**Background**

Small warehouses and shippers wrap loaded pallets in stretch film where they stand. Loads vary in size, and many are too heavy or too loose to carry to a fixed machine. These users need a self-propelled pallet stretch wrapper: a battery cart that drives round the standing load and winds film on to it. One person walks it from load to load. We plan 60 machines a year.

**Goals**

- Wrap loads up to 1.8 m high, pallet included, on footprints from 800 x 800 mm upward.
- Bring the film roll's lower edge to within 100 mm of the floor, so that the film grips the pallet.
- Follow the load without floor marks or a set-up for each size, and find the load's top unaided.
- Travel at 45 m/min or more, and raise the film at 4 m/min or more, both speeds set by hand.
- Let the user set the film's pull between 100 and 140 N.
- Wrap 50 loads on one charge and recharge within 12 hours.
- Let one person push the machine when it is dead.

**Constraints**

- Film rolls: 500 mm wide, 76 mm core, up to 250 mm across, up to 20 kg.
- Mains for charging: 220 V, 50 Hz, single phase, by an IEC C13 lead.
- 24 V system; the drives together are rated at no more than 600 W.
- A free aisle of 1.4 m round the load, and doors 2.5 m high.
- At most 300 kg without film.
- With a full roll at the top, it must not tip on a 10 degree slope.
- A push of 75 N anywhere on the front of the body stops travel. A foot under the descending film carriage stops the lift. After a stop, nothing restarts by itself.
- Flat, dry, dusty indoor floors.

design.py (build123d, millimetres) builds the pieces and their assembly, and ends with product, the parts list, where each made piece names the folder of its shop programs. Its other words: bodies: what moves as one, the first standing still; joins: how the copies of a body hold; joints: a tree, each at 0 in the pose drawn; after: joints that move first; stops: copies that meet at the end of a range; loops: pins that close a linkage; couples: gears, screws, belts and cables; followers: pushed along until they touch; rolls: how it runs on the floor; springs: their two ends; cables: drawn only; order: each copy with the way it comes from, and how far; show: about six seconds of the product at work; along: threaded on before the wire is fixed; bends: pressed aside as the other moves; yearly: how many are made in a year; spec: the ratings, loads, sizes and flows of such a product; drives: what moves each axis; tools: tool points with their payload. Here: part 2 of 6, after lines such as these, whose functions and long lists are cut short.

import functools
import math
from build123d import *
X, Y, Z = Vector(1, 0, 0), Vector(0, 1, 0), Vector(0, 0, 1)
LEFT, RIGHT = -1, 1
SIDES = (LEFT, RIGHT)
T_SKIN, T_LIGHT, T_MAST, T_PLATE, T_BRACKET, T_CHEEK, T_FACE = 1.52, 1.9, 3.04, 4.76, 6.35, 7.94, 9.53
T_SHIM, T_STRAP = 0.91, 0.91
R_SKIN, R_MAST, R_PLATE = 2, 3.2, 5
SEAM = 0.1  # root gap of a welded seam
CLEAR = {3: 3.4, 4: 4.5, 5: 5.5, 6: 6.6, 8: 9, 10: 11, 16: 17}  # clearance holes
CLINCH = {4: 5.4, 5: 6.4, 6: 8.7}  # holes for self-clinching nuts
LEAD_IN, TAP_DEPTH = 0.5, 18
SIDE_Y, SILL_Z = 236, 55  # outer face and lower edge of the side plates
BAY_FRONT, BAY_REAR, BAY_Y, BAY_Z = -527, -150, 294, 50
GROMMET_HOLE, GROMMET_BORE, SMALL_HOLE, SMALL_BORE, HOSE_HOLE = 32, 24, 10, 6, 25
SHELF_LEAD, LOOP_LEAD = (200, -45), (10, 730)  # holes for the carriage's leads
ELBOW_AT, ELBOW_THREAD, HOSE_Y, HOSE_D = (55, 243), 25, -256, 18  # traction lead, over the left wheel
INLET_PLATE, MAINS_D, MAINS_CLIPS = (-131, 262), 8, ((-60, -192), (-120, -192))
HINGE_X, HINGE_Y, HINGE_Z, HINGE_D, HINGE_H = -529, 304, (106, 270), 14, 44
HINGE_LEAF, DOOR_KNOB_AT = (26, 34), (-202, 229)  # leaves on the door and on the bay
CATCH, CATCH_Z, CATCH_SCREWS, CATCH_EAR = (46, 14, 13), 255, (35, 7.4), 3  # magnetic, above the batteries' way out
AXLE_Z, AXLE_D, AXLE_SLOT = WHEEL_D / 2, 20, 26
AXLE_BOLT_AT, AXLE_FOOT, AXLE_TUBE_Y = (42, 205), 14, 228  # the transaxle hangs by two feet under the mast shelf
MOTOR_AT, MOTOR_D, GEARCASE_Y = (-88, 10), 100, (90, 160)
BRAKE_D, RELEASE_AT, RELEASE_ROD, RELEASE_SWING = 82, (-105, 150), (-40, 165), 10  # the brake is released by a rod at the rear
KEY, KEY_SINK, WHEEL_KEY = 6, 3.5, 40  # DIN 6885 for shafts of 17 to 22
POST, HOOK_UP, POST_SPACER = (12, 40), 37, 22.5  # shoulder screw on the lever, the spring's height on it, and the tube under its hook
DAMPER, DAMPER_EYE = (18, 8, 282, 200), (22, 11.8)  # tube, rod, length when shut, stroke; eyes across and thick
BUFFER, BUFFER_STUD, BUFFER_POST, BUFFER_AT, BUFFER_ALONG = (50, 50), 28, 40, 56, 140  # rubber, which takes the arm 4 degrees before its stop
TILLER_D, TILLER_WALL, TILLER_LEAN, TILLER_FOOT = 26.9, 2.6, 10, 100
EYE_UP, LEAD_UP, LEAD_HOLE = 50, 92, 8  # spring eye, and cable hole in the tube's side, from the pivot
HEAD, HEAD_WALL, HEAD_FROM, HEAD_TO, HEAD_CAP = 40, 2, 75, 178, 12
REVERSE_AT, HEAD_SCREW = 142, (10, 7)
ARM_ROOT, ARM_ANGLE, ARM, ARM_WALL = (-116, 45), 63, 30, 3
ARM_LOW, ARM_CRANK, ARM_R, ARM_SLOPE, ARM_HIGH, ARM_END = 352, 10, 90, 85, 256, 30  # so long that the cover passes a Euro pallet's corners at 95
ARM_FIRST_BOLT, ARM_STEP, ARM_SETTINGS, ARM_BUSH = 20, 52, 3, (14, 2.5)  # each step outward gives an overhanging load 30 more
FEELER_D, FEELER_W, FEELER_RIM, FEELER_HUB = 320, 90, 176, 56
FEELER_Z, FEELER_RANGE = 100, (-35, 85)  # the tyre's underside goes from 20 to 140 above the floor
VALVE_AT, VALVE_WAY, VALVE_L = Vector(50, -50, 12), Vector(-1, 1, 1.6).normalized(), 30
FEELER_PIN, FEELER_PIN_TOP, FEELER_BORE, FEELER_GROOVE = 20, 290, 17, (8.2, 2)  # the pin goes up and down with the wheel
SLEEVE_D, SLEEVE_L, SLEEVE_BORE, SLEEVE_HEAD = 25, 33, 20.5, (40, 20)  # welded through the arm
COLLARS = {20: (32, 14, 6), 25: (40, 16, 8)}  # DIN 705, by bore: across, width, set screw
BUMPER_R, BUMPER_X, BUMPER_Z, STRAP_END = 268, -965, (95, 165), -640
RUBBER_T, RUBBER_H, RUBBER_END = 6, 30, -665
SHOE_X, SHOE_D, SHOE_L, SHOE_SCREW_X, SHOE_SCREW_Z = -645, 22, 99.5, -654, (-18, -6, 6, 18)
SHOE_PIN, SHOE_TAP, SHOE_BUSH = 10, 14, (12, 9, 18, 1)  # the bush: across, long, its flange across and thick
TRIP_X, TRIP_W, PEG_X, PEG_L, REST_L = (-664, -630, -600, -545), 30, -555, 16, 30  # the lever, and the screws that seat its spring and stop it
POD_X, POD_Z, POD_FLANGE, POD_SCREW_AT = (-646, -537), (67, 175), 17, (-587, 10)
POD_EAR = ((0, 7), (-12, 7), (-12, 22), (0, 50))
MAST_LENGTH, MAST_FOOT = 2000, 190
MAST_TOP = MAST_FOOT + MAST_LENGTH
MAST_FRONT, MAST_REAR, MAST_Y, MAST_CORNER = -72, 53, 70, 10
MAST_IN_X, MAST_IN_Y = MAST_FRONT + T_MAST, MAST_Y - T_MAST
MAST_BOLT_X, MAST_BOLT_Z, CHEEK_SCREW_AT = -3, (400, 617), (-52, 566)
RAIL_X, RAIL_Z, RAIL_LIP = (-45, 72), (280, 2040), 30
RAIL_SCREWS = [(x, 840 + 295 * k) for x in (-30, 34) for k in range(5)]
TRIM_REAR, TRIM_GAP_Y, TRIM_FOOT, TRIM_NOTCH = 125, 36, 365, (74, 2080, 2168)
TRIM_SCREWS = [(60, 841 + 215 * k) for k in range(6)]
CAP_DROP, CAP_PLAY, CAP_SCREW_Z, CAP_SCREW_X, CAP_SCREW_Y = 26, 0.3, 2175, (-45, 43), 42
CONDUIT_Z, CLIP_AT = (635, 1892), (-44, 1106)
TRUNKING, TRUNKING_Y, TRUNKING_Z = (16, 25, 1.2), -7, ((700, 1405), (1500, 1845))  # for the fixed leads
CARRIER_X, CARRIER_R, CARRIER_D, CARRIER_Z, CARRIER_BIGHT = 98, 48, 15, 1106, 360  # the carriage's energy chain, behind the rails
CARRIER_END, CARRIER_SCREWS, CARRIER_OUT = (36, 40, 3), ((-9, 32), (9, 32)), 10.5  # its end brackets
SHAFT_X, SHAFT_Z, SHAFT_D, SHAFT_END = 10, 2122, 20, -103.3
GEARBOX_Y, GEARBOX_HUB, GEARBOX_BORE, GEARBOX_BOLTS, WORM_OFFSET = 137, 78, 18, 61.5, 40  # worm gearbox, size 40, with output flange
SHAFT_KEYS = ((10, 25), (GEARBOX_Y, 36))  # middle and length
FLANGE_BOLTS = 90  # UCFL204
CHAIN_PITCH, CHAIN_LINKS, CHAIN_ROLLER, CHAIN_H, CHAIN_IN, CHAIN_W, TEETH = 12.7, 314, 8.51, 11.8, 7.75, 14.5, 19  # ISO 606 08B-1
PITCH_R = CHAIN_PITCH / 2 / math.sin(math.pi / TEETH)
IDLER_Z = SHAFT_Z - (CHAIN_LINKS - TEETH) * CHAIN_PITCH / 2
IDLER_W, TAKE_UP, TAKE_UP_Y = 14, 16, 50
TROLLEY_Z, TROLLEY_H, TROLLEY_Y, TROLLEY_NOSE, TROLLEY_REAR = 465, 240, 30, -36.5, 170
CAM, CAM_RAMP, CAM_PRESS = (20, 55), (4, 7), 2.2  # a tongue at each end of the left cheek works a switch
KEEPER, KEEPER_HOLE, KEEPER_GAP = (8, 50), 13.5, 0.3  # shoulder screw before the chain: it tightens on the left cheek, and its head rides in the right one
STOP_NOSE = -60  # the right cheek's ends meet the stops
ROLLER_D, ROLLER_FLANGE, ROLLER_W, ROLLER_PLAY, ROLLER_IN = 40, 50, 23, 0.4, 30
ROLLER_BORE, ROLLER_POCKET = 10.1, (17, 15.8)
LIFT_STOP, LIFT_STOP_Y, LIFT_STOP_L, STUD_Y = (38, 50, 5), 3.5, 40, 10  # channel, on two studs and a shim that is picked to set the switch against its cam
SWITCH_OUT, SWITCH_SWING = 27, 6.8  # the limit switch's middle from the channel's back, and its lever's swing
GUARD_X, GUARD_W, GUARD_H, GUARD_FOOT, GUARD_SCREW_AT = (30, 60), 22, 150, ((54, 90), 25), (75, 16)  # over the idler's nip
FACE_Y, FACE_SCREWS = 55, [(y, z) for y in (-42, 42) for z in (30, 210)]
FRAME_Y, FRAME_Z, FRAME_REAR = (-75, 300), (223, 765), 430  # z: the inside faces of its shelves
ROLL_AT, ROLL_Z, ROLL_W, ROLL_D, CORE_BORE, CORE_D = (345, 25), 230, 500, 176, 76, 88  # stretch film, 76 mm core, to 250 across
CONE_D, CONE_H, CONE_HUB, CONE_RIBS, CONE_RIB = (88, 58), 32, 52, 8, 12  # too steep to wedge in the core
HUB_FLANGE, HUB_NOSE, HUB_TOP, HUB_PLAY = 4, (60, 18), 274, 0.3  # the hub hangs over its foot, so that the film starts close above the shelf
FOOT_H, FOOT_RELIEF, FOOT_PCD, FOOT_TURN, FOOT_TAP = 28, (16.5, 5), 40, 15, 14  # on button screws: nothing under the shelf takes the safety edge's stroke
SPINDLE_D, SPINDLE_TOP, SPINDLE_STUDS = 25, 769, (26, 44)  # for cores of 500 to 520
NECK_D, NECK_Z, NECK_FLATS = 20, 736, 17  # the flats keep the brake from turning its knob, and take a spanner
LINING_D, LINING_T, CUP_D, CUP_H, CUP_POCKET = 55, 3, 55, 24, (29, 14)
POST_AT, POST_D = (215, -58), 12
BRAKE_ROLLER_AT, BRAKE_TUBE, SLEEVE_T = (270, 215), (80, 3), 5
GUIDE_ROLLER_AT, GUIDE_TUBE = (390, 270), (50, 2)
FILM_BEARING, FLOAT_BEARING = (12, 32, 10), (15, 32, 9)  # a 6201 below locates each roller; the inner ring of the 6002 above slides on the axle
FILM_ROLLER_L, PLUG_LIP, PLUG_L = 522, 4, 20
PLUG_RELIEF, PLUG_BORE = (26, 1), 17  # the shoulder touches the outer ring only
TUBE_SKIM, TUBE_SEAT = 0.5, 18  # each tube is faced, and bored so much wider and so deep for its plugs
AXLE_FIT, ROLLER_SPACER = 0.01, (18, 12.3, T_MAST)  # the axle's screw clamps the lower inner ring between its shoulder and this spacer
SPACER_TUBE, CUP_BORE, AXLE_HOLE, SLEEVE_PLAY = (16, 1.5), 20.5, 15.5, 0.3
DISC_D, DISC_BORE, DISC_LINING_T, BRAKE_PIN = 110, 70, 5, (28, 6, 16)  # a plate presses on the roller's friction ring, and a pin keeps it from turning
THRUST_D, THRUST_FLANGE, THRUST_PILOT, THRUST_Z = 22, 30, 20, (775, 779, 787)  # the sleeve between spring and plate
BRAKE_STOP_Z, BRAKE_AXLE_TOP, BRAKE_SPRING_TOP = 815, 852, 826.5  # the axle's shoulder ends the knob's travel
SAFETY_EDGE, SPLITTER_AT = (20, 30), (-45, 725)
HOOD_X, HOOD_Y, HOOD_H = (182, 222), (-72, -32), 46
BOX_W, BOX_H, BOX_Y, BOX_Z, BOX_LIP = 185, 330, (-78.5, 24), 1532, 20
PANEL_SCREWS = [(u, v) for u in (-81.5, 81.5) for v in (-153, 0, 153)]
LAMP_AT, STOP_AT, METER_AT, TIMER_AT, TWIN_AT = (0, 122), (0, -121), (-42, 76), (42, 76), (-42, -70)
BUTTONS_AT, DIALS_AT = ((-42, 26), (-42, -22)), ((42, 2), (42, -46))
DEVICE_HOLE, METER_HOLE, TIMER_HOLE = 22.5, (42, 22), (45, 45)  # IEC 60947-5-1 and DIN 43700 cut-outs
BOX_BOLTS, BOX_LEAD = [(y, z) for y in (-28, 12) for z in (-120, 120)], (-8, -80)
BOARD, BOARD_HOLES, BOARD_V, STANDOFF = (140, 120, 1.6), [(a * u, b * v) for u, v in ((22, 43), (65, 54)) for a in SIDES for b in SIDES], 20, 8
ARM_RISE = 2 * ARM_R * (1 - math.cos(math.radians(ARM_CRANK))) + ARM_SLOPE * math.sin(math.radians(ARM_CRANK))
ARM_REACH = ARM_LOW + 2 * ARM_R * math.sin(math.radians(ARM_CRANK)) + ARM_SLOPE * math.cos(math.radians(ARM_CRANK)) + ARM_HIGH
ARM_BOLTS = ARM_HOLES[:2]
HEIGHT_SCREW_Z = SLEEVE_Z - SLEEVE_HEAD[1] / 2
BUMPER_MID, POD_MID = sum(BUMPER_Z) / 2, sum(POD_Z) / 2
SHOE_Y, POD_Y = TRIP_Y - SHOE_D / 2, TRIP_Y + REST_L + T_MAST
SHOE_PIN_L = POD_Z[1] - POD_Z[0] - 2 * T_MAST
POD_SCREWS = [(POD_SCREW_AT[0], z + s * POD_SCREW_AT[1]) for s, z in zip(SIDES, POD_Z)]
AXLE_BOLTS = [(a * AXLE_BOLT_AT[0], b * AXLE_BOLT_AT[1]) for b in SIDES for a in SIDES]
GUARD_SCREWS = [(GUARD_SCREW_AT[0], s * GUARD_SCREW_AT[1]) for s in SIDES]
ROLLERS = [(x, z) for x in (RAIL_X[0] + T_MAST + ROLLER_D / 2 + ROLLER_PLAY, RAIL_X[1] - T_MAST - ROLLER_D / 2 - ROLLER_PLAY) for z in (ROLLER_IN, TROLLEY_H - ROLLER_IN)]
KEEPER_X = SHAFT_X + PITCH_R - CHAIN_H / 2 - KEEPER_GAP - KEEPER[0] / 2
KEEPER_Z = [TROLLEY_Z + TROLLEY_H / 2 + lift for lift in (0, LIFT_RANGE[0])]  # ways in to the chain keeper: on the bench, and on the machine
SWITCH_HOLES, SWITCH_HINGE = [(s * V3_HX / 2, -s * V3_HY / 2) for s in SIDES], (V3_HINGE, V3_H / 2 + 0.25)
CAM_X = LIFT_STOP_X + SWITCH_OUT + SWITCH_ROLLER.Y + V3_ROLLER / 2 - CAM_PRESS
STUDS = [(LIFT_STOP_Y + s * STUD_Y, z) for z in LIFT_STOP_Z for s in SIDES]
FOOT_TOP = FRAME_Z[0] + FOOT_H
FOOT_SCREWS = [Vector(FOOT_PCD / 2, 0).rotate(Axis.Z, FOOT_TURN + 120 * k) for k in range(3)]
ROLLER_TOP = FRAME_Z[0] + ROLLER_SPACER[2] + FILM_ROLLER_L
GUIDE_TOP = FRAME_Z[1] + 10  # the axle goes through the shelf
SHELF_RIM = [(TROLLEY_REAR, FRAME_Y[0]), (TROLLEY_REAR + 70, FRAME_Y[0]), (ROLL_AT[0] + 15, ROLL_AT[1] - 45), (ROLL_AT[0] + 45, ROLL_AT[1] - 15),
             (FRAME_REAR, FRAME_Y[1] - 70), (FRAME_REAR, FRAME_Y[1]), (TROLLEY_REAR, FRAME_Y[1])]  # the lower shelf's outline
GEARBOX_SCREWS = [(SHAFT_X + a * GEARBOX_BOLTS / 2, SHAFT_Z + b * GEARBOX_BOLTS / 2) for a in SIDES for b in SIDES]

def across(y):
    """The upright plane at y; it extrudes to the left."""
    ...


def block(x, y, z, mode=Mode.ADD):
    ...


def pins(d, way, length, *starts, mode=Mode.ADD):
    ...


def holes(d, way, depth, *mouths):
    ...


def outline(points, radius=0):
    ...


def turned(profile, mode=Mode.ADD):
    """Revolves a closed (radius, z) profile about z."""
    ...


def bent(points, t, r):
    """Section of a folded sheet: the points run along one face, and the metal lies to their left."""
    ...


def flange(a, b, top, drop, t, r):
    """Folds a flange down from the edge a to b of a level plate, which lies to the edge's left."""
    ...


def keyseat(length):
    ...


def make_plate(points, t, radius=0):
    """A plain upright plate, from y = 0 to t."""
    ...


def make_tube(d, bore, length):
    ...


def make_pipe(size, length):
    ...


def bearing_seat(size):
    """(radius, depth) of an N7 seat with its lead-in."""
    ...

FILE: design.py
def make_head_plate():
    with BuildPart() as plate:
        with BuildSketch():
            RectangleRounded(HEAD, HEAD, 2 * HEAD_WALL)
            Circle(TILLER_D / 2 + SEAM, mode=Mode.SUBTRACT)
        extrude(amount=-T_MAST)
    return plate.part


def make_head_cap():
    spigot = HEAD - 2 * HEAD_WALL - 0.5
    with BuildPart() as cap:
        with BuildSketch():
            RectangleRounded(HEAD, HEAD, 2 * HEAD_WALL)
        extrude(amount=HEAD_CAP)
        with BuildSketch():
            RectangleRounded(spigot, spigot, HEAD_WALL)
        extrude(amount=-13)
        chamfer(cap.edges().group_by(Axis.Z)[0], 0.8)
        holes(DEVICE_HOLE, -Z, 4, (0, 0, HEAD_CAP))
        holes(30, -Z, HEAD_CAP + 9, (0, 0, HEAD_CAP - 4))  # room for the button's nut
        holes(3.2, Y, HEAD, (HEAD_SCREW[0], -HEAD / 2, -HEAD_SCREW[1]))
    return cap.part


def make_feeler_arm():
    with BuildPart() as arm:
        with BuildLine(Plane.XZ) as path:
            Line((0, 0), (ARM_LOW, 0))
            up = JernArc((ARM_LOW, 0), (1, 0), ARM_R, ARM_CRANK)
            slope = PolarLine(up @ 1, ARM_SLOPE, ARM_CRANK)
            over = JernArc(slope @ 1, slope % 1, ARM_R, -ARM_CRANK)
            PolarLine(over @ 1, ARM_HIGH + ARM_END, 0)
        with BuildSketch(Plane.YZ):
            RectangleRounded(ARM, ARM, 2 * ARM_WALL)
            RectangleRounded(ARM - 2 * ARM_WALL, ARM - 2 * ARM_WALL, ARM_WALL, mode=Mode.SUBTRACT)
        sweep(path=path.wire())
        holes(ARM_BUSH[0], -Z, ARM, *[(x, 0, ARM / 2) for x in ARM_BOLTS])
        holes(SLEEVE_D, -Z, ARM, (ARM_REACH, 0, ARM_RISE + ARM / 2))
    return arm.part


def make_arm_bush():
    """Keeps the bolt from crushing the tube."""
    return make_pipe(ARM_BUSH, ARM)


def feeler_pin_profile():
    """(radius, z) from the floor: the wheel's seat, a little shorter than its hub, and the shank."""
    seat, r, low, high = FEELER_BORE / 2 - 0.01, FEELER_PIN / 2, FEELER_Z - FEELER_HUB / 2 + 1, FEELER_Z + FEELER_HUB / 2
    return [(seat - LEAD_IN, low), (seat, low + LEAD_IN), (seat, high), (r, high), (r, FEELER_PIN_TOP - 1), (r - 1, FEELER_PIN_TOP)]


def feeler_groove():
    """Middle and length of the groove that the height screw runs in; its ends are the stops."""
    return HEIGHT_SCREW_Z - sum(FEELER_RANGE) / 2, FEELER_RANGE[1] - FEELER_RANGE[0] + 8


def make_feeler_pin():
    profile, (middle, length), (wide, deep) = feeler_pin_profile(), feeler_groove(), FEELER_GROOVE
    with BuildPart() as pin:
        turned([(0, profile[0][1]), *profile, (0, FEELER_PIN_TOP)])
        with BuildSketch(Plane.YZ.offset(FEELER_PIN / 2 - deep)):
            with Locations((0, middle)):
                SlotOverall(length, wide, rotation=90)
        extrude(amount=deep, mode=Mode.SUBTRACT)
        holes(8, Z, TAP_DEPTH, (0, 0, profile[0][1]))
    return pin.part


def feeler_sleeve_profile():
    """(radius, z) of its outside: the spigot in the arm above z = 0, the clamping head below."""
    r, head, high = SLEEVE_D / 2 - SEAM, SLEEVE_HEAD[0] / 2, SLEEVE_HEAD[1]
    return [(r - LEAD_IN, SLEEVE_L), (r, SLEEVE_L - LEAD_IN), (r, 0), (head, 0), (head, 1 - high), (head - 1, -high)]


def make_feeler_sleeve():
    bore, high = SLEEVE_BORE / 2, SLEEVE_HEAD[1]
    with BuildPart() as sleeve:
        turned([(bore, SLEEVE_L), *feeler_sleeve_profile(), (bore, -high)])
        holes(8, X, SLEEVE_HEAD[0], (0, 0, -high / 2))
    return sleeve.part


# ---------------------------------------------------------------- bumper

def make_hoop(radius, t, height, end):
    with BuildPart() as hoop:
        with BuildSketch():
            with Locations((BUMPER_X / 2, 0)):
                SlotCenterToCenter(-BUMPER_X, 2 * (radius + t))
                SlotCenterToCenter(-BUMPER_X, 2 * radius, mode=Mode.SUBTRACT)
            with Locations((end, 0)):
                Rectangle(-2 * BUMPER_X, 4 * radius, align=(Align.MIN, Align.CENTER), mode=Mode.SUBTRACT)
        extrude(amount=height)
    return hoop.part


def make_bumper_strap():
    """A leaf spring between the shoes. 35 N from ahead bow both its legs out, and 25 N from one side the far leg: either turns a shoe on to its switch."""
    with BuildPart() as strap:
        add(make_hoop(BUMPER_R, T_STRAP, BUMPER_Z[1] - BUMPER_Z[0], STRAP_END))
        holes(CLEAR[5], Y, 4 * BUMPER_R, *[(SHOE_SCREW_X, -2 * BUMPER_R, BUMPER_MID - BUMPER_Z[0] + z) for z in SHOE_SCREW_Z])
    return strap.part


def make_bumper_rubber():
    return make_hoop(BUMPER_R + T_STRAP, RUBBER_T, RUBBER_H, RUBBER_END)


def shoe_bore():
    """(radius, depth) of a bush's seat with its lead-in."""
    return [(SHOE_BUSH[0] / 2 + LEAD_IN, 0), (SHOE_BUSH[0] / 2, LEAD_IN)]


def make_bumper_shoe():
    end = [(SHOE_D / 2, 0), *shoe_bore()]
    with BuildPart() as shoe:
        turned(end + [(u, SHOE_L - z) for u, z in end[::-1]])
    return shoe.part


def make_bumper_lever():
    """About the strap's middle; it serves both sides."""
    edge = list(zip(TRIP_X, 2 * [(BUMPER_Z[1] - BUMPER_Z[0]) / 2] + 2 * [TRIP_W / 2]))
    with BuildPart() as lever:
        add(make_plate([(x, -z) for x, z in edge] + edge[::-1], T_BRACKET, 2))
        holes(5, Y, T_BRACKET, *[(SHOE_SCREW_X, 0, z) for z in SHOE_SCREW_Z])
        holes(6, Y, T_BRACKET, (PEG_X, 0, 0))
    return lever.part


def make_bumper_pin():
    with BuildPart() as pin:
        add(make_tube(SHOE_PIN, 0, SHOE_PIN_L))
        chamfer(pin.edges().filter_by(GeomType.CIRCLE), LEAD_IN)
        holes(5, Z, SHOE_TAP, (0, 0, 0))
        holes(5, -Z, SHOE_TAP, (0, 0, SHOE_PIN_L))
    return pin.part


def make_bumper_pod():
    """About the middle of its face on the side plate; it serves both sides."""
    half, deep, front = (POD_Z[1] - POD_Z[0]) / 2, POD_Y - SIDE_Y, POD_X[0] + POD_EAR[1][0]
    rim = half + POD_FLANGE
    with BuildPart() as pod:
        with BuildSketch(Plane.YZ.offset(front)):
            add(bent([(T_MAST, -rim), (T_MAST, -half), (deep, -half), (deep, half), (T_MAST, half), (T_MAST, rim)], T_MAST, R_MAST))
        extrude(amount=POD_X[1] - front)
        with BuildSketch():  # two ears for the shoe's pin
            add(outline([(POD_X[1], 0), (POD_X[0], 0), *[(POD_X[0] + x, y) for x, y in POD_EAR], (POD_X[0], deep), (POD_X[1], deep)]))
        extrude(amount=rim, both=True, mode=Mode.INTERSECT)
        holes(CLEAR[5], Z, 2 * half, (SHOE_X, SHOE_Y - SIDE_Y, -half))
        holes(CLEAR[6], Y, T_MAST, *[(x, 0, z - POD_MID) for x, z in POD_SCREWS])
    return pod.part


# ---------------------------------------------------------------- mast and lift

def make_mast():
    def side(d, s, *points):
        holes(d, -Y * s, T_MAST, *[(x, s * MAST_Y, z) for x, z in points])

    def front(d, *points):
        holes(d, X, T_MAST, *[(MAST_FRONT, y, z) for y, z in points])

    with BuildPart() as mast:
        with BuildSketch(Plane.XY.offset(MAST_FOOT)):
            add(bent([(MAST_REAR, MAST_Y), (MAST_FRONT, MAST_Y), (MAST_FRONT, -MAST_Y), (MAST_REAR, -MAST_Y)], T_MAST, MAST_CORNER))
        extrude(amount=MAST_LENGTH)
        with BuildSketch(across(MAST_Y)):  # the idler pin goes in from the rear, and slides in these
            with Locations((SHAFT_X, IDLER_Z)):
                SlotCenterToCenter(TAKE_UP, SHAFT_D + 0.4, rotation=90)
            with Locations((SHAFT_X, IDLER_Z + TAKE_UP / 2)):
                Rectangle(MAST_REAR, SHAFT_D + 0.4, align=(Align.MIN, Align.CENTER))
        extrude(amount=2 * MAST_Y, mode=Mode.SUBTRACT)
        for s in SIDES:
            side(CLEAR[6], s, *RAIL_SCREWS)
            side(CLEAR[10], s, *[(MAST_BOLT_X, z) for z in MAST_BOLT_Z])
            side(CLINCH[6], s, CHEEK_SCREW_AT)
            side(CLEAR[5], s, *[(x, CAP_SCREW_Z) for x in CAP_SCREW_X])
            side(36, s, (SHAFT_X, SHAFT_Z))
        side(CLEAR[10], LEFT, *[(SHAFT_X, SHAFT_Z + s * FLANGE_BOLTS / 2) for s in SIDES])
        side(CLEAR[8], RIGHT, *GEARBOX_SCREWS)
        side(16, RIGHT, *[(KEEPER_X, z) for z in KEEPER_Z])
        front(CLEAR[5], *[(s * CAP_SCREW_Y, CAP_SCREW_Z) for s in SIDES])
        front(GROMMET_HOLE, *[(0, z) for z in CONDUIT_Z])
        front(CLEAR[6], *[(y, BOX_Z + z) for y, z in BOX_BOLTS])
        front(6, *STUDS)
        front(GROMMET_HOLE, (BOX_LEAD[0], BOX_Z + BOX_LEAD[1]))
        front(3, *[(CLIP_AT[0], CLIP_AT[1] + s * 9) for s in SIDES])
    return mast.part


def make_mast_foot():
    with BuildPart() as foot:
        with BuildSketch() as face:
            x, y = MAST_IN_X + SEAM, MAST_IN_Y - SEAM
            add(outline([(x, -y), (MAST_REAR, -y), (MAST_REAR, y), (x, y)]))
            fillet(face.vertices().group_by(Axis.X)[0], MAST_CORNER)
        extrude(amount=T_PLATE)
        holes(CLEAR[8], Z, T_PLATE, *[(SHAFT_X, s * TAKE_UP_Y, 0) for s in SIDES])
    return foot.part


def switch_holes():
    """In the lift stop's left flange, on the V3 diagonal; with the switch turned end for end, the other diagonal serves the other stop."""
    return [(SWITCH_OUT + v, -LIFT_STOP[1] / 2, s * u) for s in SIDES for u, v in SWITCH_HOLES]


def make_lift_stop():
    """A channel with its back at x = 0: one flange ends the trolley's travel, and the other carries the limit switch."""
    deep, wide, t = LIFT_STOP
    with BuildPart() as stop:
        block((0, deep), (-wide / 2, wide / 2), (-LIFT_STOP_L / 2, LIFT_STOP_L / 2))
        block((t, deep), (t - wide / 2, wide / 2 - t), (-LIFT_STOP_L / 2, LIFT_STOP_L / 2), Mode.SUBTRACT)
        holes(CLEAR[6], X, t, *[(0, s * STUD_Y, 0) for s in SIDES])
        holes(3, Y, t, *switch_holes())
    return stop.part


def make_stop_shim():
    with BuildPart() as shim:
        with BuildSketch(Plane.YZ):
            RectangleRounded(LIFT_STOP[1], LIFT_STOP_L, 3)
        extrude(amount=T_SHIM)
        holes(CLEAR[6], X, T_SHIM, *[(0, s * STUD_Y, 0) for s in SIDES])
    return shim.part


def make_chain_guard():
    (x0, x1), half = GUARD_X, GUARD_W / 2
    with BuildPart() as guard:
        with BuildSketch():
            add(bent([(x0, half), (x1, half), (x1, -half), (x0, -half)], T_SKIN, R_SKIN))
        extrude(amount=GUARD_H)
    return guard.part


def make_guard_foot():
    x, half = GUARD_FOOT
    with BuildPart() as foot:
        block(x, (-half, half), (-T_PLATE, 0))
        holes(CLEAR[6], -Z, T_PLATE, *[(x, y, 0) for x, y in GUARD_SCREWS])
    return foot.part


def make_carrier_lug():
    """Carries the energy chain's fixed end behind the left rail."""
    rear, high = CARRIER_X + CARRIER_END[0] / 2, CARRIER_END[1]
    with BuildPart() as lug:
        add(make_plate([(RAIL_X[1], 0), (rear, 0), (rear, high), (RAIL_X[1], high)], T_PLATE))
        holes(4, Y, T_PLATE, *[(CARRIER_X + x, 0, z) for x, z in CARRIER_SCREWS])
    return lug.part


def make_rail(side):
    (x0, x1), wall = RAIL_X, MAST_IN_Y
    with BuildPart() as rail:
        with BuildSketch(Plane.XY.offset(RAIL_Z[0])):
            add(bent([(x1, wall - RAIL_LIP), (x1, wall), (x0, wall), (x0, wall - RAIL_LIP)], T_MAST, R_MAST))
        extrude(amount=RAIL_Z[1] - RAIL_Z[0])
        holes(CLINCH[6], -Y, T_MAST, *[(x, wall, z) for x, z in RAIL_SCREWS])
        holes(CLINCH[5], -Y, T_MAST, *[(x, wall, z) for x, z in TRIM_SCREWS])
        holes(CLEAR[10], -Y, T_MAST, *[(MAST_BOLT_X, wall, z) for z in MAST_BOLT_Z])
        if side == RIGHT:
            holes(16, -Y, T_MAST, *[(KEEPER_X, wall, z) for z in KEEPER_Z])
        else:
            mirror(about=Plane.XZ, mode=Mode.REPLACE)
    return rail.part


def make_mast_trim(side):
    face = MAST_IN_Y + T_SKIN
    with BuildPart() as trim:
        with BuildSketch(Plane.XY.offset(TRIM_FOOT)):
            add(bent([(TRIM_REAR, TRIM_GAP_Y), (TRIM_REAR, face), (MAST_REAR + 0.5, face)], T_SKIN, R_SKIN))
        extrude(amount=MAST_TOP - TRIM_FOOT)
        holes(CLEAR[5], -Y, T_SKIN, *[(x, face, z) for x, z in TRIM_SCREWS])
        if side == LEFT:  # a window to the flange bearing's nuts
            block((MAST_REAR, TRIM_NOTCH[0]), (MAST_IN_Y, face), TRIM_NOTCH[1:], Mode.SUBTRACT)
            mirror(about=Plane.XZ, mode=Mode.REPLACE)
    return trim.part


def make_mast_cap():
    fold = R_MAST + T_MAST
    x0, x1, y = MAST_IN_X + fold, TRIM_REAR - T_SKIN - R_SKIN, MAST_IN_Y - CAP_PLAY - fold
    with BuildPart() as cap:
        block((x0, x1), (-y, y), (MAST_TOP - T_MAST, MAST_TOP))
        flange((x0, y - 6), (x0, 6 - y), MAST_TOP, CAP_DROP, T_MAST, R_MAST)
        flange((x1, y), (x0 + 6, y), MAST_TOP, CAP_DROP, T_MAST, R_MAST)
        flange((x0 + 6, -y), (x1, -y), MAST_TOP, CAP_DROP, T_MAST, R_MAST)
        block((SHAFT_X - 14, SHAFT_X + 14), (-MAST_Y, -y), (MAST_TOP - CAP_DROP, MAST_TOP - 11), Mode.SUBTRACT)  # clears the bearing's nut
        holes(CLINCH[5], X, T_MAST, *[(MAST_IN_X, s * CAP_SCREW_Y, CAP_SCREW_Z) for s in SIDES])
        for s in SIDES:
            holes(CLINCH[5], -Y * s, T_MAST, *[(x, s * (y + fold), CAP_SCREW_Z) for x in CAP_SCREW_X])
    return cap.part


def lift_shaft_profile():
    """(radius, z), with z along the robot's y."""
    r, small, step = SHAFT_D / 2, GEARBOX_BORE / 2 - 0.01, GEARBOX_Y - GEARBOX_HUB / 2
    tip = GEARBOX_Y + GEARBOX_HUB / 2 - 1
    return [(r - LEAD_IN, SHAFT_END), (r, SHAFT_END + LEAD_IN), (r, step), (small, step), (small, tip - LEAD_IN), (small - LEAD_IN, tip)]


def make_lift_shaft():
    profile = lift_shaft_profile()
    with BuildPart() as shaft:
        turned([(0, SHAFT_END), *profile, (0, profile[-1][1])])
        for (middle, length), d in zip(SHAFT_KEYS, (SHAFT_D, GEARBOX_BORE)):
            extrude(Plane((d / 2 - KEY_SINK, 0, middle), Y, X) * keyseat(length), KEY, mode=Mode.SUBTRACT)
        holes(8, -Z, TAP_DEPTH, (0, 0, profile[-1][1]))
        holes(8, Z, TAP_DEPTH, (0, 0, SHAFT_END))
    return shaft.part


def make_idler_pin():
    with BuildPart() as pin:
        Cylinder(SHAFT_D / 2, 2 * MAST_Y - 1)
        chamfer(pin.edges().filter_by(GeomType.CIRCLE), LEAD_IN)
        holes(8, Y, SHAFT_D, *[(0, -SHAFT_D / 2, s * TAKE_UP_Y) for s in SIDES])
    return pin.part


def make_trolley_cheek(side):
    rear, middle = TROLLEY_REAR - T_FACE, TROLLEY_H / 2
    back, tip = CAM_X + CAM[0], middle + CAM[1]
    cam = [(back, middle), (back, tip), (CAM_X + CAM_RAMP[0], tip), (CAM_X, tip - CAM_RAMP[1]), (CAM_X, middle), (TROLLEY_NOSE, middle)]
    edge = [(rear, middle), *(cam if side == LEFT else [(STOP_NOSE, middle)])]
    with BuildPart() as cheek:
        add(make_plate([*[(x, middle + z) for x, z in edge], *[(x, middle - z) for x, z in edge[::-1]]], T_BRACKET))
        with BuildSketch(across(T_BRACKET)):  # lightening window
            with Locations((0, middle)):
                RectangleRounded(40, 120, 15)
        extrude(amount=T_BRACKET, mode=Mode.SUBTRACT)
        holes(8.2, Y, T_BRACKET, *[(x, 0, z) for x, z in ROLLERS])
        holes(6 if side == LEFT else KEEPER_HOLE, Y, T_BRACKET, (KEEPER_X, 0, middle))
        if side == RIGHT:
            holes(4, Y, T_BRACKET, *[(CARRIER_X + x, 0, z) for x, z in CARRIER_SCREWS])
    return cheek.part


def make_trolley_face():
    with BuildPart() as face:
        with BuildSketch(Plane.YZ):
            RectangleRounded(2 * FACE_Y, TROLLEY_H, 5, align=(Align.CENTER, Align.MIN))
            with Locations(*FACE_SCREWS):
                Circle(4, mode=Mode.SUBTRACT)
        extrude(amount=-T_FACE)
    return face.part


def chain_rollers():
    """Each roller's middle in the x-z plane, from the rear of the drive sprocket downward."""
    run, step = (CHAIN_LINKS - TEETH) / 2, 360 / TEETH
    half = [Vector(PITCH_R, (run / 2 - k) * CHAIN_PITCH) if k < run else Vector(0, -run / 2 * CHAIN_PITCH) + Vector(PITCH_R, 0).rotate(Axis.Z, (run - k) * step) for k in range(CHAIN_LINKS // 2)]
    middle = Vector(SHAFT_X, (SHAFT_Z + IDLER_Z) / 2)
    return [middle + p for p in half] + [middle - p for p in half]


def make_chain_comb():
    """Four teeth that stand between the chain's rollers and carry the trolley."""
    seats = sorted((p for p in chain_rollers() if p.X > SHAFT_X), key=lambda p: abs(p.Y - TROLLEY_Z - TROLLEY_H / 2))[:5]
    low, high = min(p.Y for p in seats) - TROLLEY_Z, max(p.Y for p in seats) - TROLLEY_Z
    tip, root = SHAFT_X + PITCH_R - 4, TROLLEY_REAR - T_FACE
    with BuildPart() as comb:
        with BuildSketch(across(T_BRACKET / 2)):
            add(outline([(tip, low), (tip + 12, low), (root, low - 20), (root, high + 20), (tip + 12, high), (tip, high)]))
            with Locations(*[(p.X - 5, p.Y - TROLLEY_Z) for p in seats]):
                SlotCenterToCenter(10, CHAIN_ROLLER + 0.2, mode=Mode.SUBTRACT)
        extrude(amount=T_BRACKET)
    return comb.part


def trolley_roller_profile():
    """(radius, z) of its outside, from the flange to the end of the tread."""
    flange_w = MAST_IN_Y - RAIL_LIP - TROLLEY_Y - 0.9
    return [(ROLLER_FLANGE / 2, 0), (ROLLER_FLANGE / 2, flange_w), (ROLLER_D / 2, flange_w), (ROLLER_D / 2, ROLLER_W - 1), (ROLLER_D / 2 - 1, ROLLER_W)]


def make_trolley_roller():
    with BuildPart() as roller:
        turned([(0, 0), *trolley_roller_profile(), (0, ROLLER_W)])
        holes(ROLLER_BORE, Z, ROLLER_W, (0, 0, 0))
        holes(ROLLER_POCKET[0], Z, ROLLER_W, (0, 0, ROLLER_POCKET[1]))  # for the pin's head
    return roller.part

# ---------------------------------------------------------------- film carriage

def make_carriage_frame():
    (y0, y1), (z0, z1), x0, x1 = FRAME_Y, FRAME_Z, TROLLEY_REAR, FRAME_REAR
    (rx, ry), fold = ROLL_AT, x0 + 20
    with BuildPart() as frame:
        with BuildSketch(across(y1)):
            add(bent([(x1, z0), (x0 + T_PLATE, z0), (x0 + T_PLATE, z1), (x1, z1)], T_PLATE, R_PLATE))
        extrude(amount=y1 - y0)
        with BuildSketch(Plane.XY.offset(z0)):  # the lower shelf tapers to the spindle
            add(outline([*SHELF_RIM[1:5], (x1, y0)]))
        extrude(amount=-T_PLATE, mode=Mode.SUBTRACT)
        with BuildSketch(Plane.XY.offset(z1)):  # the upper one lets a full roll be lifted off
            add(outline([(fold + 38, y0), (x1, y0), (x1, y1 - 50), (x1 - 20, ry + 135), (rx - 100, ry + 135), (rx - 133, ry + 100), (rx - 133, y0 + 45), (fold + 38, y0 + 27)]))
        extrude(amount=T_PLATE, mode=Mode.SUBTRACT)
        holes(CLEAR[8], X, T_PLATE, *[(x0, y, TROLLEY_Z + z) for y, z in FACE_SCREWS])
        holes(SMALL_HOLE, X, T_PLATE, (x0, *LOOP_LEAD))
        holes(4, X, T_PLATE, (x0, *SPLITTER_AT))
        holes(CLEAR[6], -Z, T_PLATE, *[Vector(rx, ry, z0) + point for point in FOOT_SCREWS])
        holes(CLEAR[6], -Z, T_PLATE, (*BRAKE_ROLLER_AT, z0), (*GUIDE_ROLLER_AT, z0))
        holes(THRUST_D + SLEEVE_PLAY, Z, T_PLATE, (*BRAKE_ROLLER_AT, z1))
        holes(BRAKE_PIN[1], Z, T_PLATE, (BRAKE_ROLLER_AT[0] + BRAKE_PIN[0], BRAKE_ROLLER_AT[1], z1))
        holes(AXLE_HOLE, Z, T_PLATE, (*GUIDE_ROLLER_AT, z1))
        holes(SMALL_HOLE, Z, T_PLATE, (*SHELF_LEAD, z0 - T_PLATE), (*SHELF_LEAD, z1))
    return frame.part


def make_carriage_post():
    return make_tube(POST_D, 0, FRAME_Z[1] - FRAME_Z[0])


def make_photocell_hood():
    with BuildPart() as hood:
        with BuildSketch(across(HOOD_Y[1])):
            add(bent([(HOOD_X[1], HOOD_H), (HOOD_X[0], HOOD_H), (HOOD_X[0], 0)], T_MAST, R_MAST))
        extrude(amount=HOOD_Y[1] - HOOD_Y[0])
        holes(3, X, T_MAST, *[(HOOD_X[0], sum(HOOD_Y) / 2, HOOD_H / 2 - 3 + s * 9) for s in SIDES])
    return hood.part


def spindle_profile():
    """(radius, z): M16 foot, plain bar, neck, M10 for the knob."""
    foot, r = FOOT_TOP, SPINDLE_D / 2
    low, tip = foot - SPINDLE_STUDS[0], SPINDLE_TOP + SPINDLE_STUDS[1]
    return [(6.5, low), (8, low + 1.5), (8, foot), (r, foot), (r, NECK_Z - 1), (r - 1, NECK_Z), (NECK_D / 2, NECK_Z),
            (NECK_D / 2, SPINDLE_TOP - 1), (NECK_D / 2 - 1, SPINDLE_TOP), (5, SPINDLE_TOP), (5, tip - 1), (4, tip)]


def make_roll_spindle():
    profile = spindle_profile()
    with BuildPart() as spindle:
        turned([(0, profile[0][1]), *profile, (0, profile[-1][1])])
        for s in SIDES:
            block((s * NECK_FLATS / 2, s * NECK_D), (-NECK_D, NECK_D), (NECK_Z, SPINDLE_TOP), Mode.SUBTRACT)
    return spindle.part


def make_spindle_foot():
    relief, deep = FOOT_RELIEF
    with BuildPart() as foot:
        add(make_tube(LINING_D, 16, FOOT_H))
        holes(relief, -Z, deep, (0, 0, FOOT_H))  # takes the run-out of the spindle's thread
        holes(6, Z, FOOT_TAP, *FOOT_SCREWS)
    return foot.part


def make_brake_lining():
    return make_tube(LINING_D, SPINDLE_D + 1, LINING_T)


def make_keyed_lining():
    with BuildPart() as lining:
        add(make_tube(LINING_D, 0, LINING_T))
        with BuildSketch():  # slides on the spindle's flats
            Circle(NECK_D / 2 + 0.25)
            Rectangle(NECK_FLATS + 0.5, LINING_D, mode=Mode.INTERSECT)
        extrude(amount=LINING_T, mode=Mode.SUBTRACT)
    return lining.part


def make_roll_cone():
    with BuildPart() as cone:
        Cone(CONE_D[0] / 2, CONE_D[1] / 2, CONE_H, align=(Align.CENTER, Align.CENTER, Align.MIN))
        with BuildSketch():  # its ribs bite into the core
            Circle(CONE_HUB / 2 + 2)
            with PolarLocations(CONE_D[0] / 4, CONE_RIBS):
                Rectangle(CONE_D[0] / 2 + 2, CONE_RIB)
            Circle(SPINDLE_D / 2 + 0.2, mode=Mode.SUBTRACT)
        extrude(amount=CONE_H, mode=Mode.INTERSECT)
    return cone.part


def hub_profiles():
    """(radius, z) of its outside from the nose down, and of its hollow from the skirt up; the core stands on the flange, at z = 0."""
    bore, skirt, spigot, seat, top = SPINDLE_D / 2 + 0.2, LINING_D / 2 + 1, CORE_BORE / 2 - HUB_PLAY, FOOT_TOP + LINING_T - ROLL_Z, HUB_TOP - ROLL_Z
    outside = [(HUB_NOSE[0] / 2, top), (spigot, top - HUB_NOSE[1]), (spigot, 0), (CORE_D / 2, 0), (CORE_D / 2, -HUB_FLANGE)]
    return outside, [(skirt, -HUB_FLANGE), (skirt, seat), (bore + LEAD_IN, seat), (bore, seat + LEAD_IN), (bore, top)]


def make_roll_hub():
    """Its skirt hangs round the foot, and it turns on the lining."""
    outside, hollow = hub_profiles()
    with BuildPart() as hub:
        turned(outside + hollow)
    return hub.part


def make_brake_cup():
    r, floor = CUP_D / 2, CUP_H - CUP_POCKET[1]
    with BuildPart() as cup:
        turned([(CUP_BORE / 2, 0), (r, 0), (r, CUP_H - 1), (r - 1, CUP_H), (CUP_POCKET[0] / 2, CUP_H), (CUP_POCKET[0] / 2, floor), (CUP_BORE / 2, floor)])
    return cup.part


ROLLER_TUBE_L = FILM_ROLLER_L - 2 * PLUG_LIP


def tube_seat(tube):
    """(radius, depth) of the bore in each end, with its lead-in."""
    r = (tube[0] + TUBE_SKIM) / 2 - tube[1]
    return [(r + LEAD_IN, 0), (r, LEAD_IN), (r, TUBE_SEAT)]


def make_roller_tube(tube):
    end = [(tube[0] / 2, 0), *tube_seat(tube), (tube[0] / 2 - tube[1], TUBE_SEAT)]
    with BuildPart() as roller:
        turned(end + [(u, ROLLER_TUBE_L - z) for u, z in end[::-1]])
    return roller.part


def make_roller_sleeve():
    """Reaches down over the lower plug's lip."""
    return make_tube(BRAKE_TUBE[0] + 2 * SLEEVE_T, BRAKE_TUBE[0], ROLLER_TUBE_L + PLUG_LIP)


def plug_profile(tube, lip):
    """(radius, z) of the spigot that is bonded into the tube, from a lip of that diameter."""
    spigot = tube_seat(tube)[-1][0] - 0.05
    return [(lip / 2, PLUG_LIP), (spigot, PLUG_LIP), (spigot, PLUG_L - 1), (spigot - 1, PLUG_L)]


def plug_pocket():
    """(radius, z) of the bearing's seat and the relief behind it."""
    (d, deep), wide = PLUG_RELIEF, FILM_BEARING[2]
    return [*bearing_seat(FILM_BEARING), (d / 2, wide), (d / 2, wide + deep)]


def make_roller_plug(tube, lip):
    with BuildPart() as plug:
        turned([(lip / 2, 0), *plug_profile(tube, lip), (PLUG_BORE / 2, PLUG_L), (PLUG_BORE / 2, plug_pocket()[-1][1]), *plug_pocket()[::-1]])
    return plug.part


def make_disc_lining():
    return make_tube(DISC_D, DISC_BORE, DISC_LINING_T)


def make_brake_plate():
    with BuildPart() as plate:
        add(make_tube(DISC_D, AXLE_HOLE, T_BRACKET))
        holes(CLEAR[6], Z, T_BRACKET, (BRAKE_PIN[0], 0, 0))
    return plate.part


def axle_profile(braked):
    """(radius, z) from the floor: journal, shoulder and shank. The braked roller's axle ends in an M10 thread for its knob."""
    journal, r = [(bearing[0] - AXLE_FIT) / 2 for bearing in (FILM_BEARING, FLOAT_BEARING)]
    low, shoulder, step, tip = FRAME_Z[0] + 0.5, FRAME_Z[0] + ROLLER_SPACER[2] + FILM_BEARING[2], BRAKE_STOP_Z, BRAKE_AXLE_TOP
    top = [(r, step - LEAD_IN), (r - LEAD_IN, step), (5, step), (5, tip - 1), (4, tip)] if braked else [(r, GUIDE_TOP - 1), (r - 1, GUIDE_TOP)]
    return [(journal - LEAD_IN, low), (journal, low + LEAD_IN), (journal, shoulder), (r - 0.3, shoulder), (r, shoulder + 0.3), *top]


def make_roller_axle(braked):
    profile = axle_profile(braked)
    with BuildPart() as axle:
        turned([(0, profile[0][1]), *profile, (0, profile[-1][1])])
        holes(6, Z, TAP_DEPTH, (0, 0, profile[0][1]))
    return axle.part


def make_roller_spacer():
    """Touches the bearing's inner ring only."""
    return make_tube(*ROLLER_SPACER)


def brake_sleeve_profile():
    """(radius, z) of its outside: the nose that goes through the shelf to the plate, and the spring's seat and pilot."""
    nose, flange, pilot, low, (under, seat, top) = THRUST_D / 2, THRUST_FLANGE / 2, THRUST_PILOT / 2, ROLLER_TOP + DISC_LINING_T + T_BRACKET, THRUST_Z
    return [(nose - LEAD_IN, low), (nose, low + LEAD_IN), (nose, under), (flange, under), (flange, seat), (pilot, seat), (pilot, top - LEAD_IN), (pilot - LEAD_IN, top)]


def make_brake_sleeve():
    profile, bore = brake_sleeve_profile(), AXLE_HOLE / 2
    with BuildPart() as sleeve:
        turned([(bore, profile[0][1]), *profile, (bore, THRUST_Z[2])])
    return sleeve.part


# ---------------------------------------------------------------- control box, about the middle of its mouth

BOX_DEEP = BOX_Y[1] - BOX_Y[0]


def make_box_body():
    u, v = BOX_W / 2, BOX_H / 2 - T_SKIN
    with BuildPart() as body:
        with BuildSketch(across(v)):
            add(bent([(BOX_LIP - u, 0), (-u, 0), (-u, -BOX_DEEP), (u, -BOX_DEEP), (u, 0), (u - BOX_LIP, 0)], T_SKIN, R_SKIN))
        extrude(amount=2 * v)
        holes(CLINCH[4], -Z, T_SKIN, *[(a, b, 0) for a, b in PANEL_SCREWS])
        holes(4.2, Z, T_SKIN, *[(a, BOARD_V + b, -BOX_DEEP) for a, b in BOARD_HOLES])  # for clinch stand-offs
        holes(CLINCH[6], -X, T_SKIN, *[(u, z, BOX_Y[0] - y) for y, z in BOX_BOLTS])
        holes(GROMMET_HOLE, -X, T_SKIN, (u, BOX_LEAD[1], BOX_Y[0] - BOX_LEAD[0]))
    return body.part


def make_box_end():
    with BuildPart() as end:
        with BuildSketch():
            RectangleRounded(BOX_W, BOX_DEEP, R_SKIN + T_SKIN)
        extrude(amount=T_SKIN / 2, both=True)
    return end.part


def make_panel():
    with BuildPart() as panel:
        with BuildSketch():
            RectangleRounded(BOX_W, BOX_H, 3)
            with Locations(LAMP_AT, STOP_AT, TWIN_AT, *BUTTONS_AT, *DIALS_AT):
                Circle(DEVICE_HOLE / 2, mode=Mode.SUBTRACT)
            with Locations(METER_AT):
                Rectangle(*METER_HOLE, mode=Mode.SUBTRACT)
            with Locations(TIMER_AT):
                Rectangle(*TIMER_HOLE, mode=Mode.SUBTRACT)
            with Locations(*PANEL_SCREWS):
                Circle(CLEAR[4] / 2, mode=Mode.SUBTRACT)
        extrude(amount=-T_SKIN)
    return panel.part


def make_logic_board():
    with BuildPart() as board:
        with BuildSketch():
            Rectangle(*BOARD[:2])
            with Locations(*BOARD_HOLES):
                Circle(1.6, mode=Mode.SUBTRACT)
        extrude(amount=BOARD[2])
    return board.part


# ---------------------------------------------------------------- standard parts

HEADS = {  # across, height, key
    "ISO4762": {3: (5.5, 3, 2.5), 4: (7, 4, 3), 6: (10, 6, 5), 8: (13, 8, 6), 10: (16, 10, 8)},
    "ISO7380": {3: (5.7, 1.65, 2), 4: (7.6, 2.2, 2.5), 5: (9.5, 2.75, 3), 6: (10.5, 3.3, 4), 8: (14, 4.4, 5)},
    "ISO4017": {6: (10, 4, 0), 8: (13, 5.3, 0), 10: (16, 6.4, 0)},
}
NUTS = {6: (10, 5.2), 8: (13, 6.8), 10: (16, 8.4), 12: (18, 6), 16: (24, 14.8)}  # across flats, height; M12 is the thin one
CLINCH_BODIES = {4: (7.9, 2), 5: (8.7, 2), 6: (11, 4)}  # across, height
END_WASHER, HEAVY_WASHER, KNOB_WASHER = (8.4, 23, 4), (17, 40, 6), (10.5, 30, 2.5)  # DIN 6340, DIN 7349 and ISO 7093: bore, across, thick
EYES = {6: (14, 7), 10: (20, 12)}  # DIN 444: across, thick
SHOULDERS = {8: (6, 11, 13, 5.5, 4), 10: (8, 13, 16, 7, 5), 12: (10, 16, 18, 8, 6)}  # ISO 7379: thread and its length, head and its height, key


def hexagon(flats, z, height, mode=Mode.ADD):
    with BuildSketch() as face:
        RegularPolygon(flats / 2, 6, major_radius=False)
    extrude(Pos(0, 0, z) * face.sketch, height, mode=mode)


@functools.cache
def make_screw(standard, d, length):
    wide, high, key = HEADS[standard][d]
    with BuildPart() as screw:
        pins(d, -Z, length, (0, 0, 0))
        if standard == "ISO4017":
            hexagon(wide, 0, high)
        else:
            crown = 0.28 * wide if standard == "ISO7380" else 0.45 * wide
            turned([(0, 0), (wide / 2, 0), (wide / 2, high * (0.25 if standard == "ISO7380" else 0.9)), (crown, high), (0, high)])
            hexagon(key, 0.45 * high, high, Mode.SUBTRACT)
    return screw.part


@functools.cache
def make_countersunk_screw():
    with BuildPart() as screw:
        turned([(0, -8), (1.5, -8), (1.5, -1.86), (3.36, 0), (0, 0)])
        hexagon(2, -1.1, 2, Mode.SUBTRACT)
    return screw.part


@functools.cache
def make_tapping_screw():
    with BuildPart() as screw:
        turned([(0, -9.5), (0.4, -9.5), (1.95, -6.4), (1.95, 0), (3.7, 0), (3.7, 1.9), (2.4, 3.2), (0, 3.2)])
    return screw.part


@functools.cache
def make_set_screw(d, length):
    with BuildPart() as screw:
        turned([(0, -length), (d / 2 - 0.6, -length), (d / 2, 0.6 - length), (d / 2, 0), (0, 0)])
        hexagon(d / 2, -0.39 * d, d, Mode.SUBTRACT)
    return screw.part


@functools.cache
def make_set_collar(bore):
    d, wide, screw = COLLARS[bore]
    with BuildPart() as collar:
        add(make_tube(d, bore + 0.02, wide))
        holes(screw, X, d, (0, 0, wide / 2))
    return collar.part


@functools.cache
def make_shoulder_screw(d, length):
    """The shoulder's foot is at z = 0."""
    thread, stud, head, high, key = SHOULDERS[d]
    with BuildPart() as screw:
        turned([(0, -stud), (thread / 2, -stud), (thread / 2, 0), (d / 2, 0), (d / 2, length), (head / 2, length), (head / 2, length + high), (0, length + high)])
        hexagon(key, length + 0.4 * high, high, Mode.SUBTRACT)
    return screw.part


@functools.cache
def make_nut(d, locking=True):
    flats, high = NUTS[d]
    with BuildPart() as nut:
        hexagon(flats, 0, high)
        if locking:
            turned([(0, high), (0.47 * flats, high), (0.4 * flats, high + 0.3 * d), (0, high + 0.3 * d)])
        holes(d, Z, 2 * high, (0, 0, 0))
    return nut.part


@functools.cache
def make_weld_nut():
    with BuildPart() as nut:
        hexagon(17, 0, 8)
        holes(10, Z, 8, (0, 0, 0))
    return nut.part


@functools.cache
def make_washer(bore, d, t):
    return make_tube(d, bore, t)


@functools.cache
def make_clinch_nut(d):
    wide, high = CLINCH_BODIES[d]
    with BuildPart() as nut:
        turned([(d / 2, -0.9), (CLINCH[d] / 2, -0.9), (CLINCH[d] / 2, 0), (wide / 2, 0), (wide / 2, high), (d / 2, high)])
    return nut.part


@functools.cache
def make_key(length):
    with BuildPart() as key:
        extrude(Plane.YZ * keyseat(length), KEY)
    return key.part


def make_eye_bolt(d, length):
    """The eye is at the origin, and the shank points to -x."""
    eye, thick = EYES[d]
    with BuildPart() as bolt:
        pins(d, -X, length, (0, 0, 0))
        pins(eye, Z, thick, (0, 0, -thick / 2))
        holes(d, Z, thick, (0, 0, -thick / 2))
    return bolt.part


def make_flanged_bush():
    d, length, flange, t = SHOE_BUSH
    bore = SHOE_PIN / 2 + 0.03
    with BuildPart() as bush:
        turned([(bore, t), (flange / 2, t), (flange / 2, 0), (d / 2, 0), (d / 2, 0.8 - length), (d / 2 - 0.3, -length), (bore, -length)])
    return bush.part


def make_rubber_buffer():
    with BuildPart() as buffer:
        pins(BUFFER[0], Z, BUFFER[1], (0, 0, 0))
        pins(10, -Z, BUFFER_STUD, (0, 0, 0))
    return buffer.part


def damper_eye():
    """An eye at the origin, with its neck along x."""
    d, wide = DAMPER_EYE
    pins(d, Z, wide, (0, 0, -wide / 2))
    pins(10, X, 20, (0, 0, 0))
    holes(POST[0] + 0.1, Z, wide, (0, 0, -wide / 2))


def make_damper_tube():
    tube, rod, shut, stroke = DAMPER
    with BuildPart() as damper:
        damper_eye()
        pins(tube, X, shut - 50, (18, 0, 0))
        holes(rod + 0.1, -X, stroke + 20, (shut - 32, 0, 0))
    return damper.part


def make_damper_rod():
    _, d, _, stroke = DAMPER
    with BuildPart() as rod:
        damper_eye()
        pins(d, X, stroke + 34, (18, 0, 0))
    return rod.part


@functools.cache
def make_bearing_ring(size, inner):
    bore, d, wide = size
    split = bore + 0.32 * (d - bore)
    return make_tube(split, bore, wide) if inner else make_tube(d, split + 0.1, wide)


@functools.cache
def make_star_knob(d, thread):
    """DIN 6336, tapped through."""
    high, hub = 0.64 * d, 0.36 * d
    with BuildPart() as knob:
        with BuildSketch(Plane.XY.offset(high / 2)):
            Circle(d / 2)
            with PolarLocations(0.56 * d, 7):
                Circle(0.16 * d, mode=Mode.SUBTRACT)
        extrude(amount=high / 2)
        pins(hub, Z, high / 2, (0, 0, 0))
        holes(thread, Z, high, (0, 0, 0))
    return knob.part


def make_spring_pin(d, length):
    return make_tube(d, 0.6 * d, length)


def make_threaded_rod(d, length):
    with BuildPart() as rod:
        turned([(0, -length), (d / 2 - 0.6, -length), (d / 2, 0.6 - length), (d / 2, 0), (0, 0)])
    return rod.part


def make_ball_knob():
    with BuildPart() as knob:
        with Locations((0, 0, 10)):
            Sphere(12.5)
        split(bisect_by=Plane.XY)
        holes(8, Z, 14.5, (0, 0, 0))
    return knob.part


def make_door_knob():
    with BuildPart() as knob:
        turned([(0, -12), (4, -12), (4, 0), (8, 0), (7, 18), (14, 22), (15, 28), (12, 33), (0, 34)])
    return knob.part


def make_hinge_half(upper, side):
    """Weld-on lift-off hinge: the lower half has the pin and a leaf for the bay, the upper one the socket and a leaf for the door."""
    reach, half, wall = HINGE_Y - BAY_Y, HINGE_H / 2, BAY_FRONT - HINGE_X
    with BuildPart() as hinge:
        if upper:
            leaf = (side * (T_LIGHT - reach), side * (T_LIGHT + 3.5 - reach))
            pins(HINGE_D, Z, half, (0, 0, 0))
            block((0, HINGE_LEAF[0]), leaf, (1, half))
            block((8, HINGE_LEAF[0]), leaf, (-half, half))
            holes(7.1, Z, half - 4, (0, 0, 0))
        else:
            pins(HINGE_D, -Z, half, (0, 0, 0))
            block((wall - 3.5, wall), (-side * HINGE_LEAF[1], 0), (-half, -1))
            block((wall - 3.5, wall), (-side * HINGE_LEAF[1], -side * reach), (-half, half))
            pins(7, Z, half - 5, (0, 0, 0))
    return hinge.part


def make_door_catch():
    """Its poles lie at y = 0, on the steel door itself."""
    length, deep, high = CATCH
    with BuildPart() as catch:
        block((-12, 12), (-deep, -0.8), (0, high))
        block((-length / 2, length / 2), (-deep, -0.8), (0, CATCH_EAR))
        for z in (5, high - 2):
            block((-10, 10), (-1, 0), (z, z + 1.5))
        holes(CLEAR[3], Z, CATCH_EAR, *[(s * CATCH_SCREWS[0] / 2, -CATCH_SCREWS[1], 0) for s in SIDES])
    return catch.part


@functools.cache
def make_grommet(hole, bore, t=T_PLATE):
    neck, wall = hole / 2, (hole - bore) / 2
    lip, barb, high = neck + 0.7 * wall, neck + 0.3 * wall, 0.75 * wall
    with BuildPart() as grommet:
        turned([(bore / 2, high), (neck, high), (lip, 0), (neck, 0), (neck, -t), (barb, -t), (neck - 0.25 * wall, -t - high), (bore / 2, -t - high)])
    return grommet.part


@functools.cache
def make_lead_bush():
    with BuildPart() as bush:
        turned([(2.6, 1.5), (5, 1.5), (5.5, 0), (LEAD_HOLE / 2, 0), (LEAD_HOLE / 2, -4), (2.6, -4)])
    return bush.part


def make_elbow_gland():
    with BuildPart() as gland:
        pins(ELBOW_THREAD, -Z, 12, (0, 0, 0))
        hexagon(30, 0, 5)
        pins(28, Z, -HOSE_Y - SIDE_Y + 14, (0, 0, 0))
        pins(26, -X, 34, (0, 0, -HOSE_Y - SIDE_Y))
        holes(16, -Z, 36, (0, 0, -HOSE_Y - SIDE_Y + 4))
        holes(HOSE_D, -X, 34, (0, 0, -HOSE_Y - SIDE_Y))
    return gland.part


@functools.cache
def make_ring_nut(d):
    with BuildPart() as nut:
        with BuildSketch():
            RegularPolygon(d / 2 + 3.3, 8)
            Circle(d / 2, mode=Mode.SUBTRACT)
        extrude(amount=5)
    return nut.part


def make_cable_saddle():
    with BuildPart() as saddle:
        block((0, 2), (-5, 5), (-14, 14))
        block((0, 8), (-12.5, -4), (-6, 6))
        holes(4.5, Z, 12, (4.5, -8.3, -6))
        holes(CLEAR[3], X, 2, *[(0, 0, s * 9) for s in SIDES])
    return saddle.part


@functools.cache
def make_cable_clip():
    """Self-adhesive; the lead runs along x."""
    with BuildPart() as clip:
        block((-8, 8), (-8, 8), (0, 2))
        block((-4, 4), (-4.5, 4.5), (0, 9))
        holes(5.5, X, 8, (-4, 0, 5))
    return clip.part


def make_p_clip():
    with BuildPart() as clip:
        block((-5, 5), (-5, 12), (0, 2.4))
        pins(MAINS_D + 2.4, X, 10, (-5, 12, MAINS_D / 2 + 1.25))
        holes(MAINS_D, X, 10, (-5, 12, MAINS_D / 2 + 1.25))
        holes(CLEAR[4], Z, 2.4, (0, 0, 0))
    return clip.part


def make_trunking(z):
    deep, wide, t = TRUNKING
    with BuildPart() as trunking:
        block((0, deep), (-wide / 2, wide / 2), z)
        block((t, deep - t), (t - wide / 2, wide / 2 - t), z, Mode.SUBTRACT)
    return trunking.part


def make_carrier_end():
    """The energy chain's end bracket; the chain hangs toward -y."""
    wide, high, t = CARRIER_END
    with BuildPart() as end:
        block((-wide / 2, wide / 2), (0, high), (0, t))
        block((-11, 11), (0, 22), (0, 2 * CARRIER_OUT))
        holes(CARRIER_D + 0.2, Y, 22, (0, 0, CARRIER_OUT))
        holes(CLEAR[4], Z, t, *[(x, y, 0) for x, y in CARRIER_SCREWS])
    return end.part


# ---------------------------------------------------------------- wheels and drives, as sold

def make_wheel_disc(rim, wide, hub, bore, keyed):
    r, w, h = rim / 2, wide / 2 - 1, hub / 2
    face = [(bore / 2, h), (19, h), (19, h - 6), (28, h - 8), (33, 10), (r - 15, 10), (r - 8, w - 2), (r - 4, w), (r, w)]
    with BuildPart() as disc:
        turned(face + [(u, -z) for u, z in face[::-1]])
        with PolarLocations(r - 26, 4, 10):  # the bolts that join its two pressings
            Cylinder(5, 27)
        if keyed:
            block((0, AXLE_D / 2 + 2.8), (-KEY / 2, KEY / 2), (-h, h), Mode.SUBTRACT)
    return disc.part


def make_solid_tyre(d, rim, wide, grooves=()):
    with BuildPart() as tyre:
        add(make_tube(d, rim, wide).moved(Pos(0, 0, -wide / 2)))
        fillet(tyre.edges().filter_by(GeomType.CIRCLE).group_by(SortBy.RADIUS)[-1], 8)
        for z in grooves:
            turned([(d / 2 - 2.5, z - 1), (d / 2, z - 1.5), (d / 2, z + 1.5), (d / 2 - 2.5, z + 1)], Mode.SUBTRACT)
    return tyre.part


def make_feeler_tyre():
    r, w = FEELER_D / 2, FEELER_W / 2
    with BuildPart() as tyre:
        with BuildSketch(Plane.XZ) as section:
            add(outline([(FEELER_RIM / 2, 14 - w), (FEELER_RIM / 2 + 20, -w), (r, -w), (r, w), (FEELER_RIM / 2 + 20, w), (FEELER_RIM / 2, w - 14)]))
            fillet(section.vertices().group_by(Axis.X)[-1], 32)
            fillet(section.vertices().group_by(Axis.X)[1], 25)
        revolve(axis=Axis.Z)
        with Locations((0, 0, w - 12), (0, 0, 12 - w)):  # tread blocks on both shoulders
            with PolarLocations(r - 3, 32):
                Box(22, 6, 26, mode=Mode.SUBTRACT)
        with PolarLocations(r, 32, 180 / 32):  # and a staggered row between them
            Box(8, 5, 24, mode=Mode.SUBTRACT)
        for s in SIDES:
            turned([(r - 5, s * 11), (r, s * 11), (r, s * 15), (r - 5, s * 15)], Mode.SUBTRACT)
    return tyre.part


def make_feeler_rim():
    r, w, h = FEELER_RIM / 2, FEELER_W / 2 - 12, FEELER_HUB / 2 - 1
    face = [(16.35, h), (25, h), (25, 4), (r - 26, 4), (r - 14, w - 10), (r - 6, w), (r, w)]
    with BuildPart() as rim:
        turned(face + [(u, -z) for u, z in face[::-1]])
        with PolarLocations(42, 4):
            Cylinder(6, 20)
        pins(8, VALVE_WAY, VALVE_L, VALVE_AT)
    return rim.part


def make_valve_cap():
    with BuildPart() as cap:
        turned([(0, 2), (4, 2), (5.5, 0), (5.5, -12), (4, -12), (4, 0), (0, 0)])
    return cap.part


def make_transaxle_case():
    (y0, y1), (x, y), top = GEARCASE_Y, AXLE_BOLT_AT, MAST_FOOT - T_PLATE - AXLE_Z
    with BuildPart() as case:
        with BuildSketch(across(y1)):
            Circle(58)
            with Locations(MOTOR_AT):
                Circle(MOTOR_D / 2 + 2)
            make_hull()
        extrude(amount=y1 - y0)
        pins(42, Y, 2 * AXLE_TUBE_Y, (0, -AXLE_TUBE_Y, 0))  # axle tubes
        pins(72, Y, y1 - y0 + 40, (0, y0 - 14, 0))  # differential
        for s in SIDES:
            foot = (s * (y - 15), s * (y + 15))
            block((-22, 22), foot, (0, top))
            block((-x - 14, x + 14), foot, (top - AXLE_FOOT, top))
            holes(AXLE_D + 0.1, -Y * s, AXLE_TUBE_Y - 190, (0, s * AXLE_TUBE_Y, 0))
        holes(CLEAR[10], -Z, AXLE_FOOT, *[(*point, top) for point in AXLE_BOLTS])
    return case.part


def make_traction_motor():
    (x, z), y = MOTOR_AT, GEARCASE_Y[0]
    with BuildPart() as motor:
        pins(MOTOR_D, -Y, 170, (x, y, z))
        pins(BRAKE_D, -Y, 42, (x, y - 170, z))  # spring-applied brake
        for s in SIDES:
            holes(6.1, -Z * s, 7, (x, RELEASE_AT[0], z + s * BRAKE_D / 2))
    return motor.part
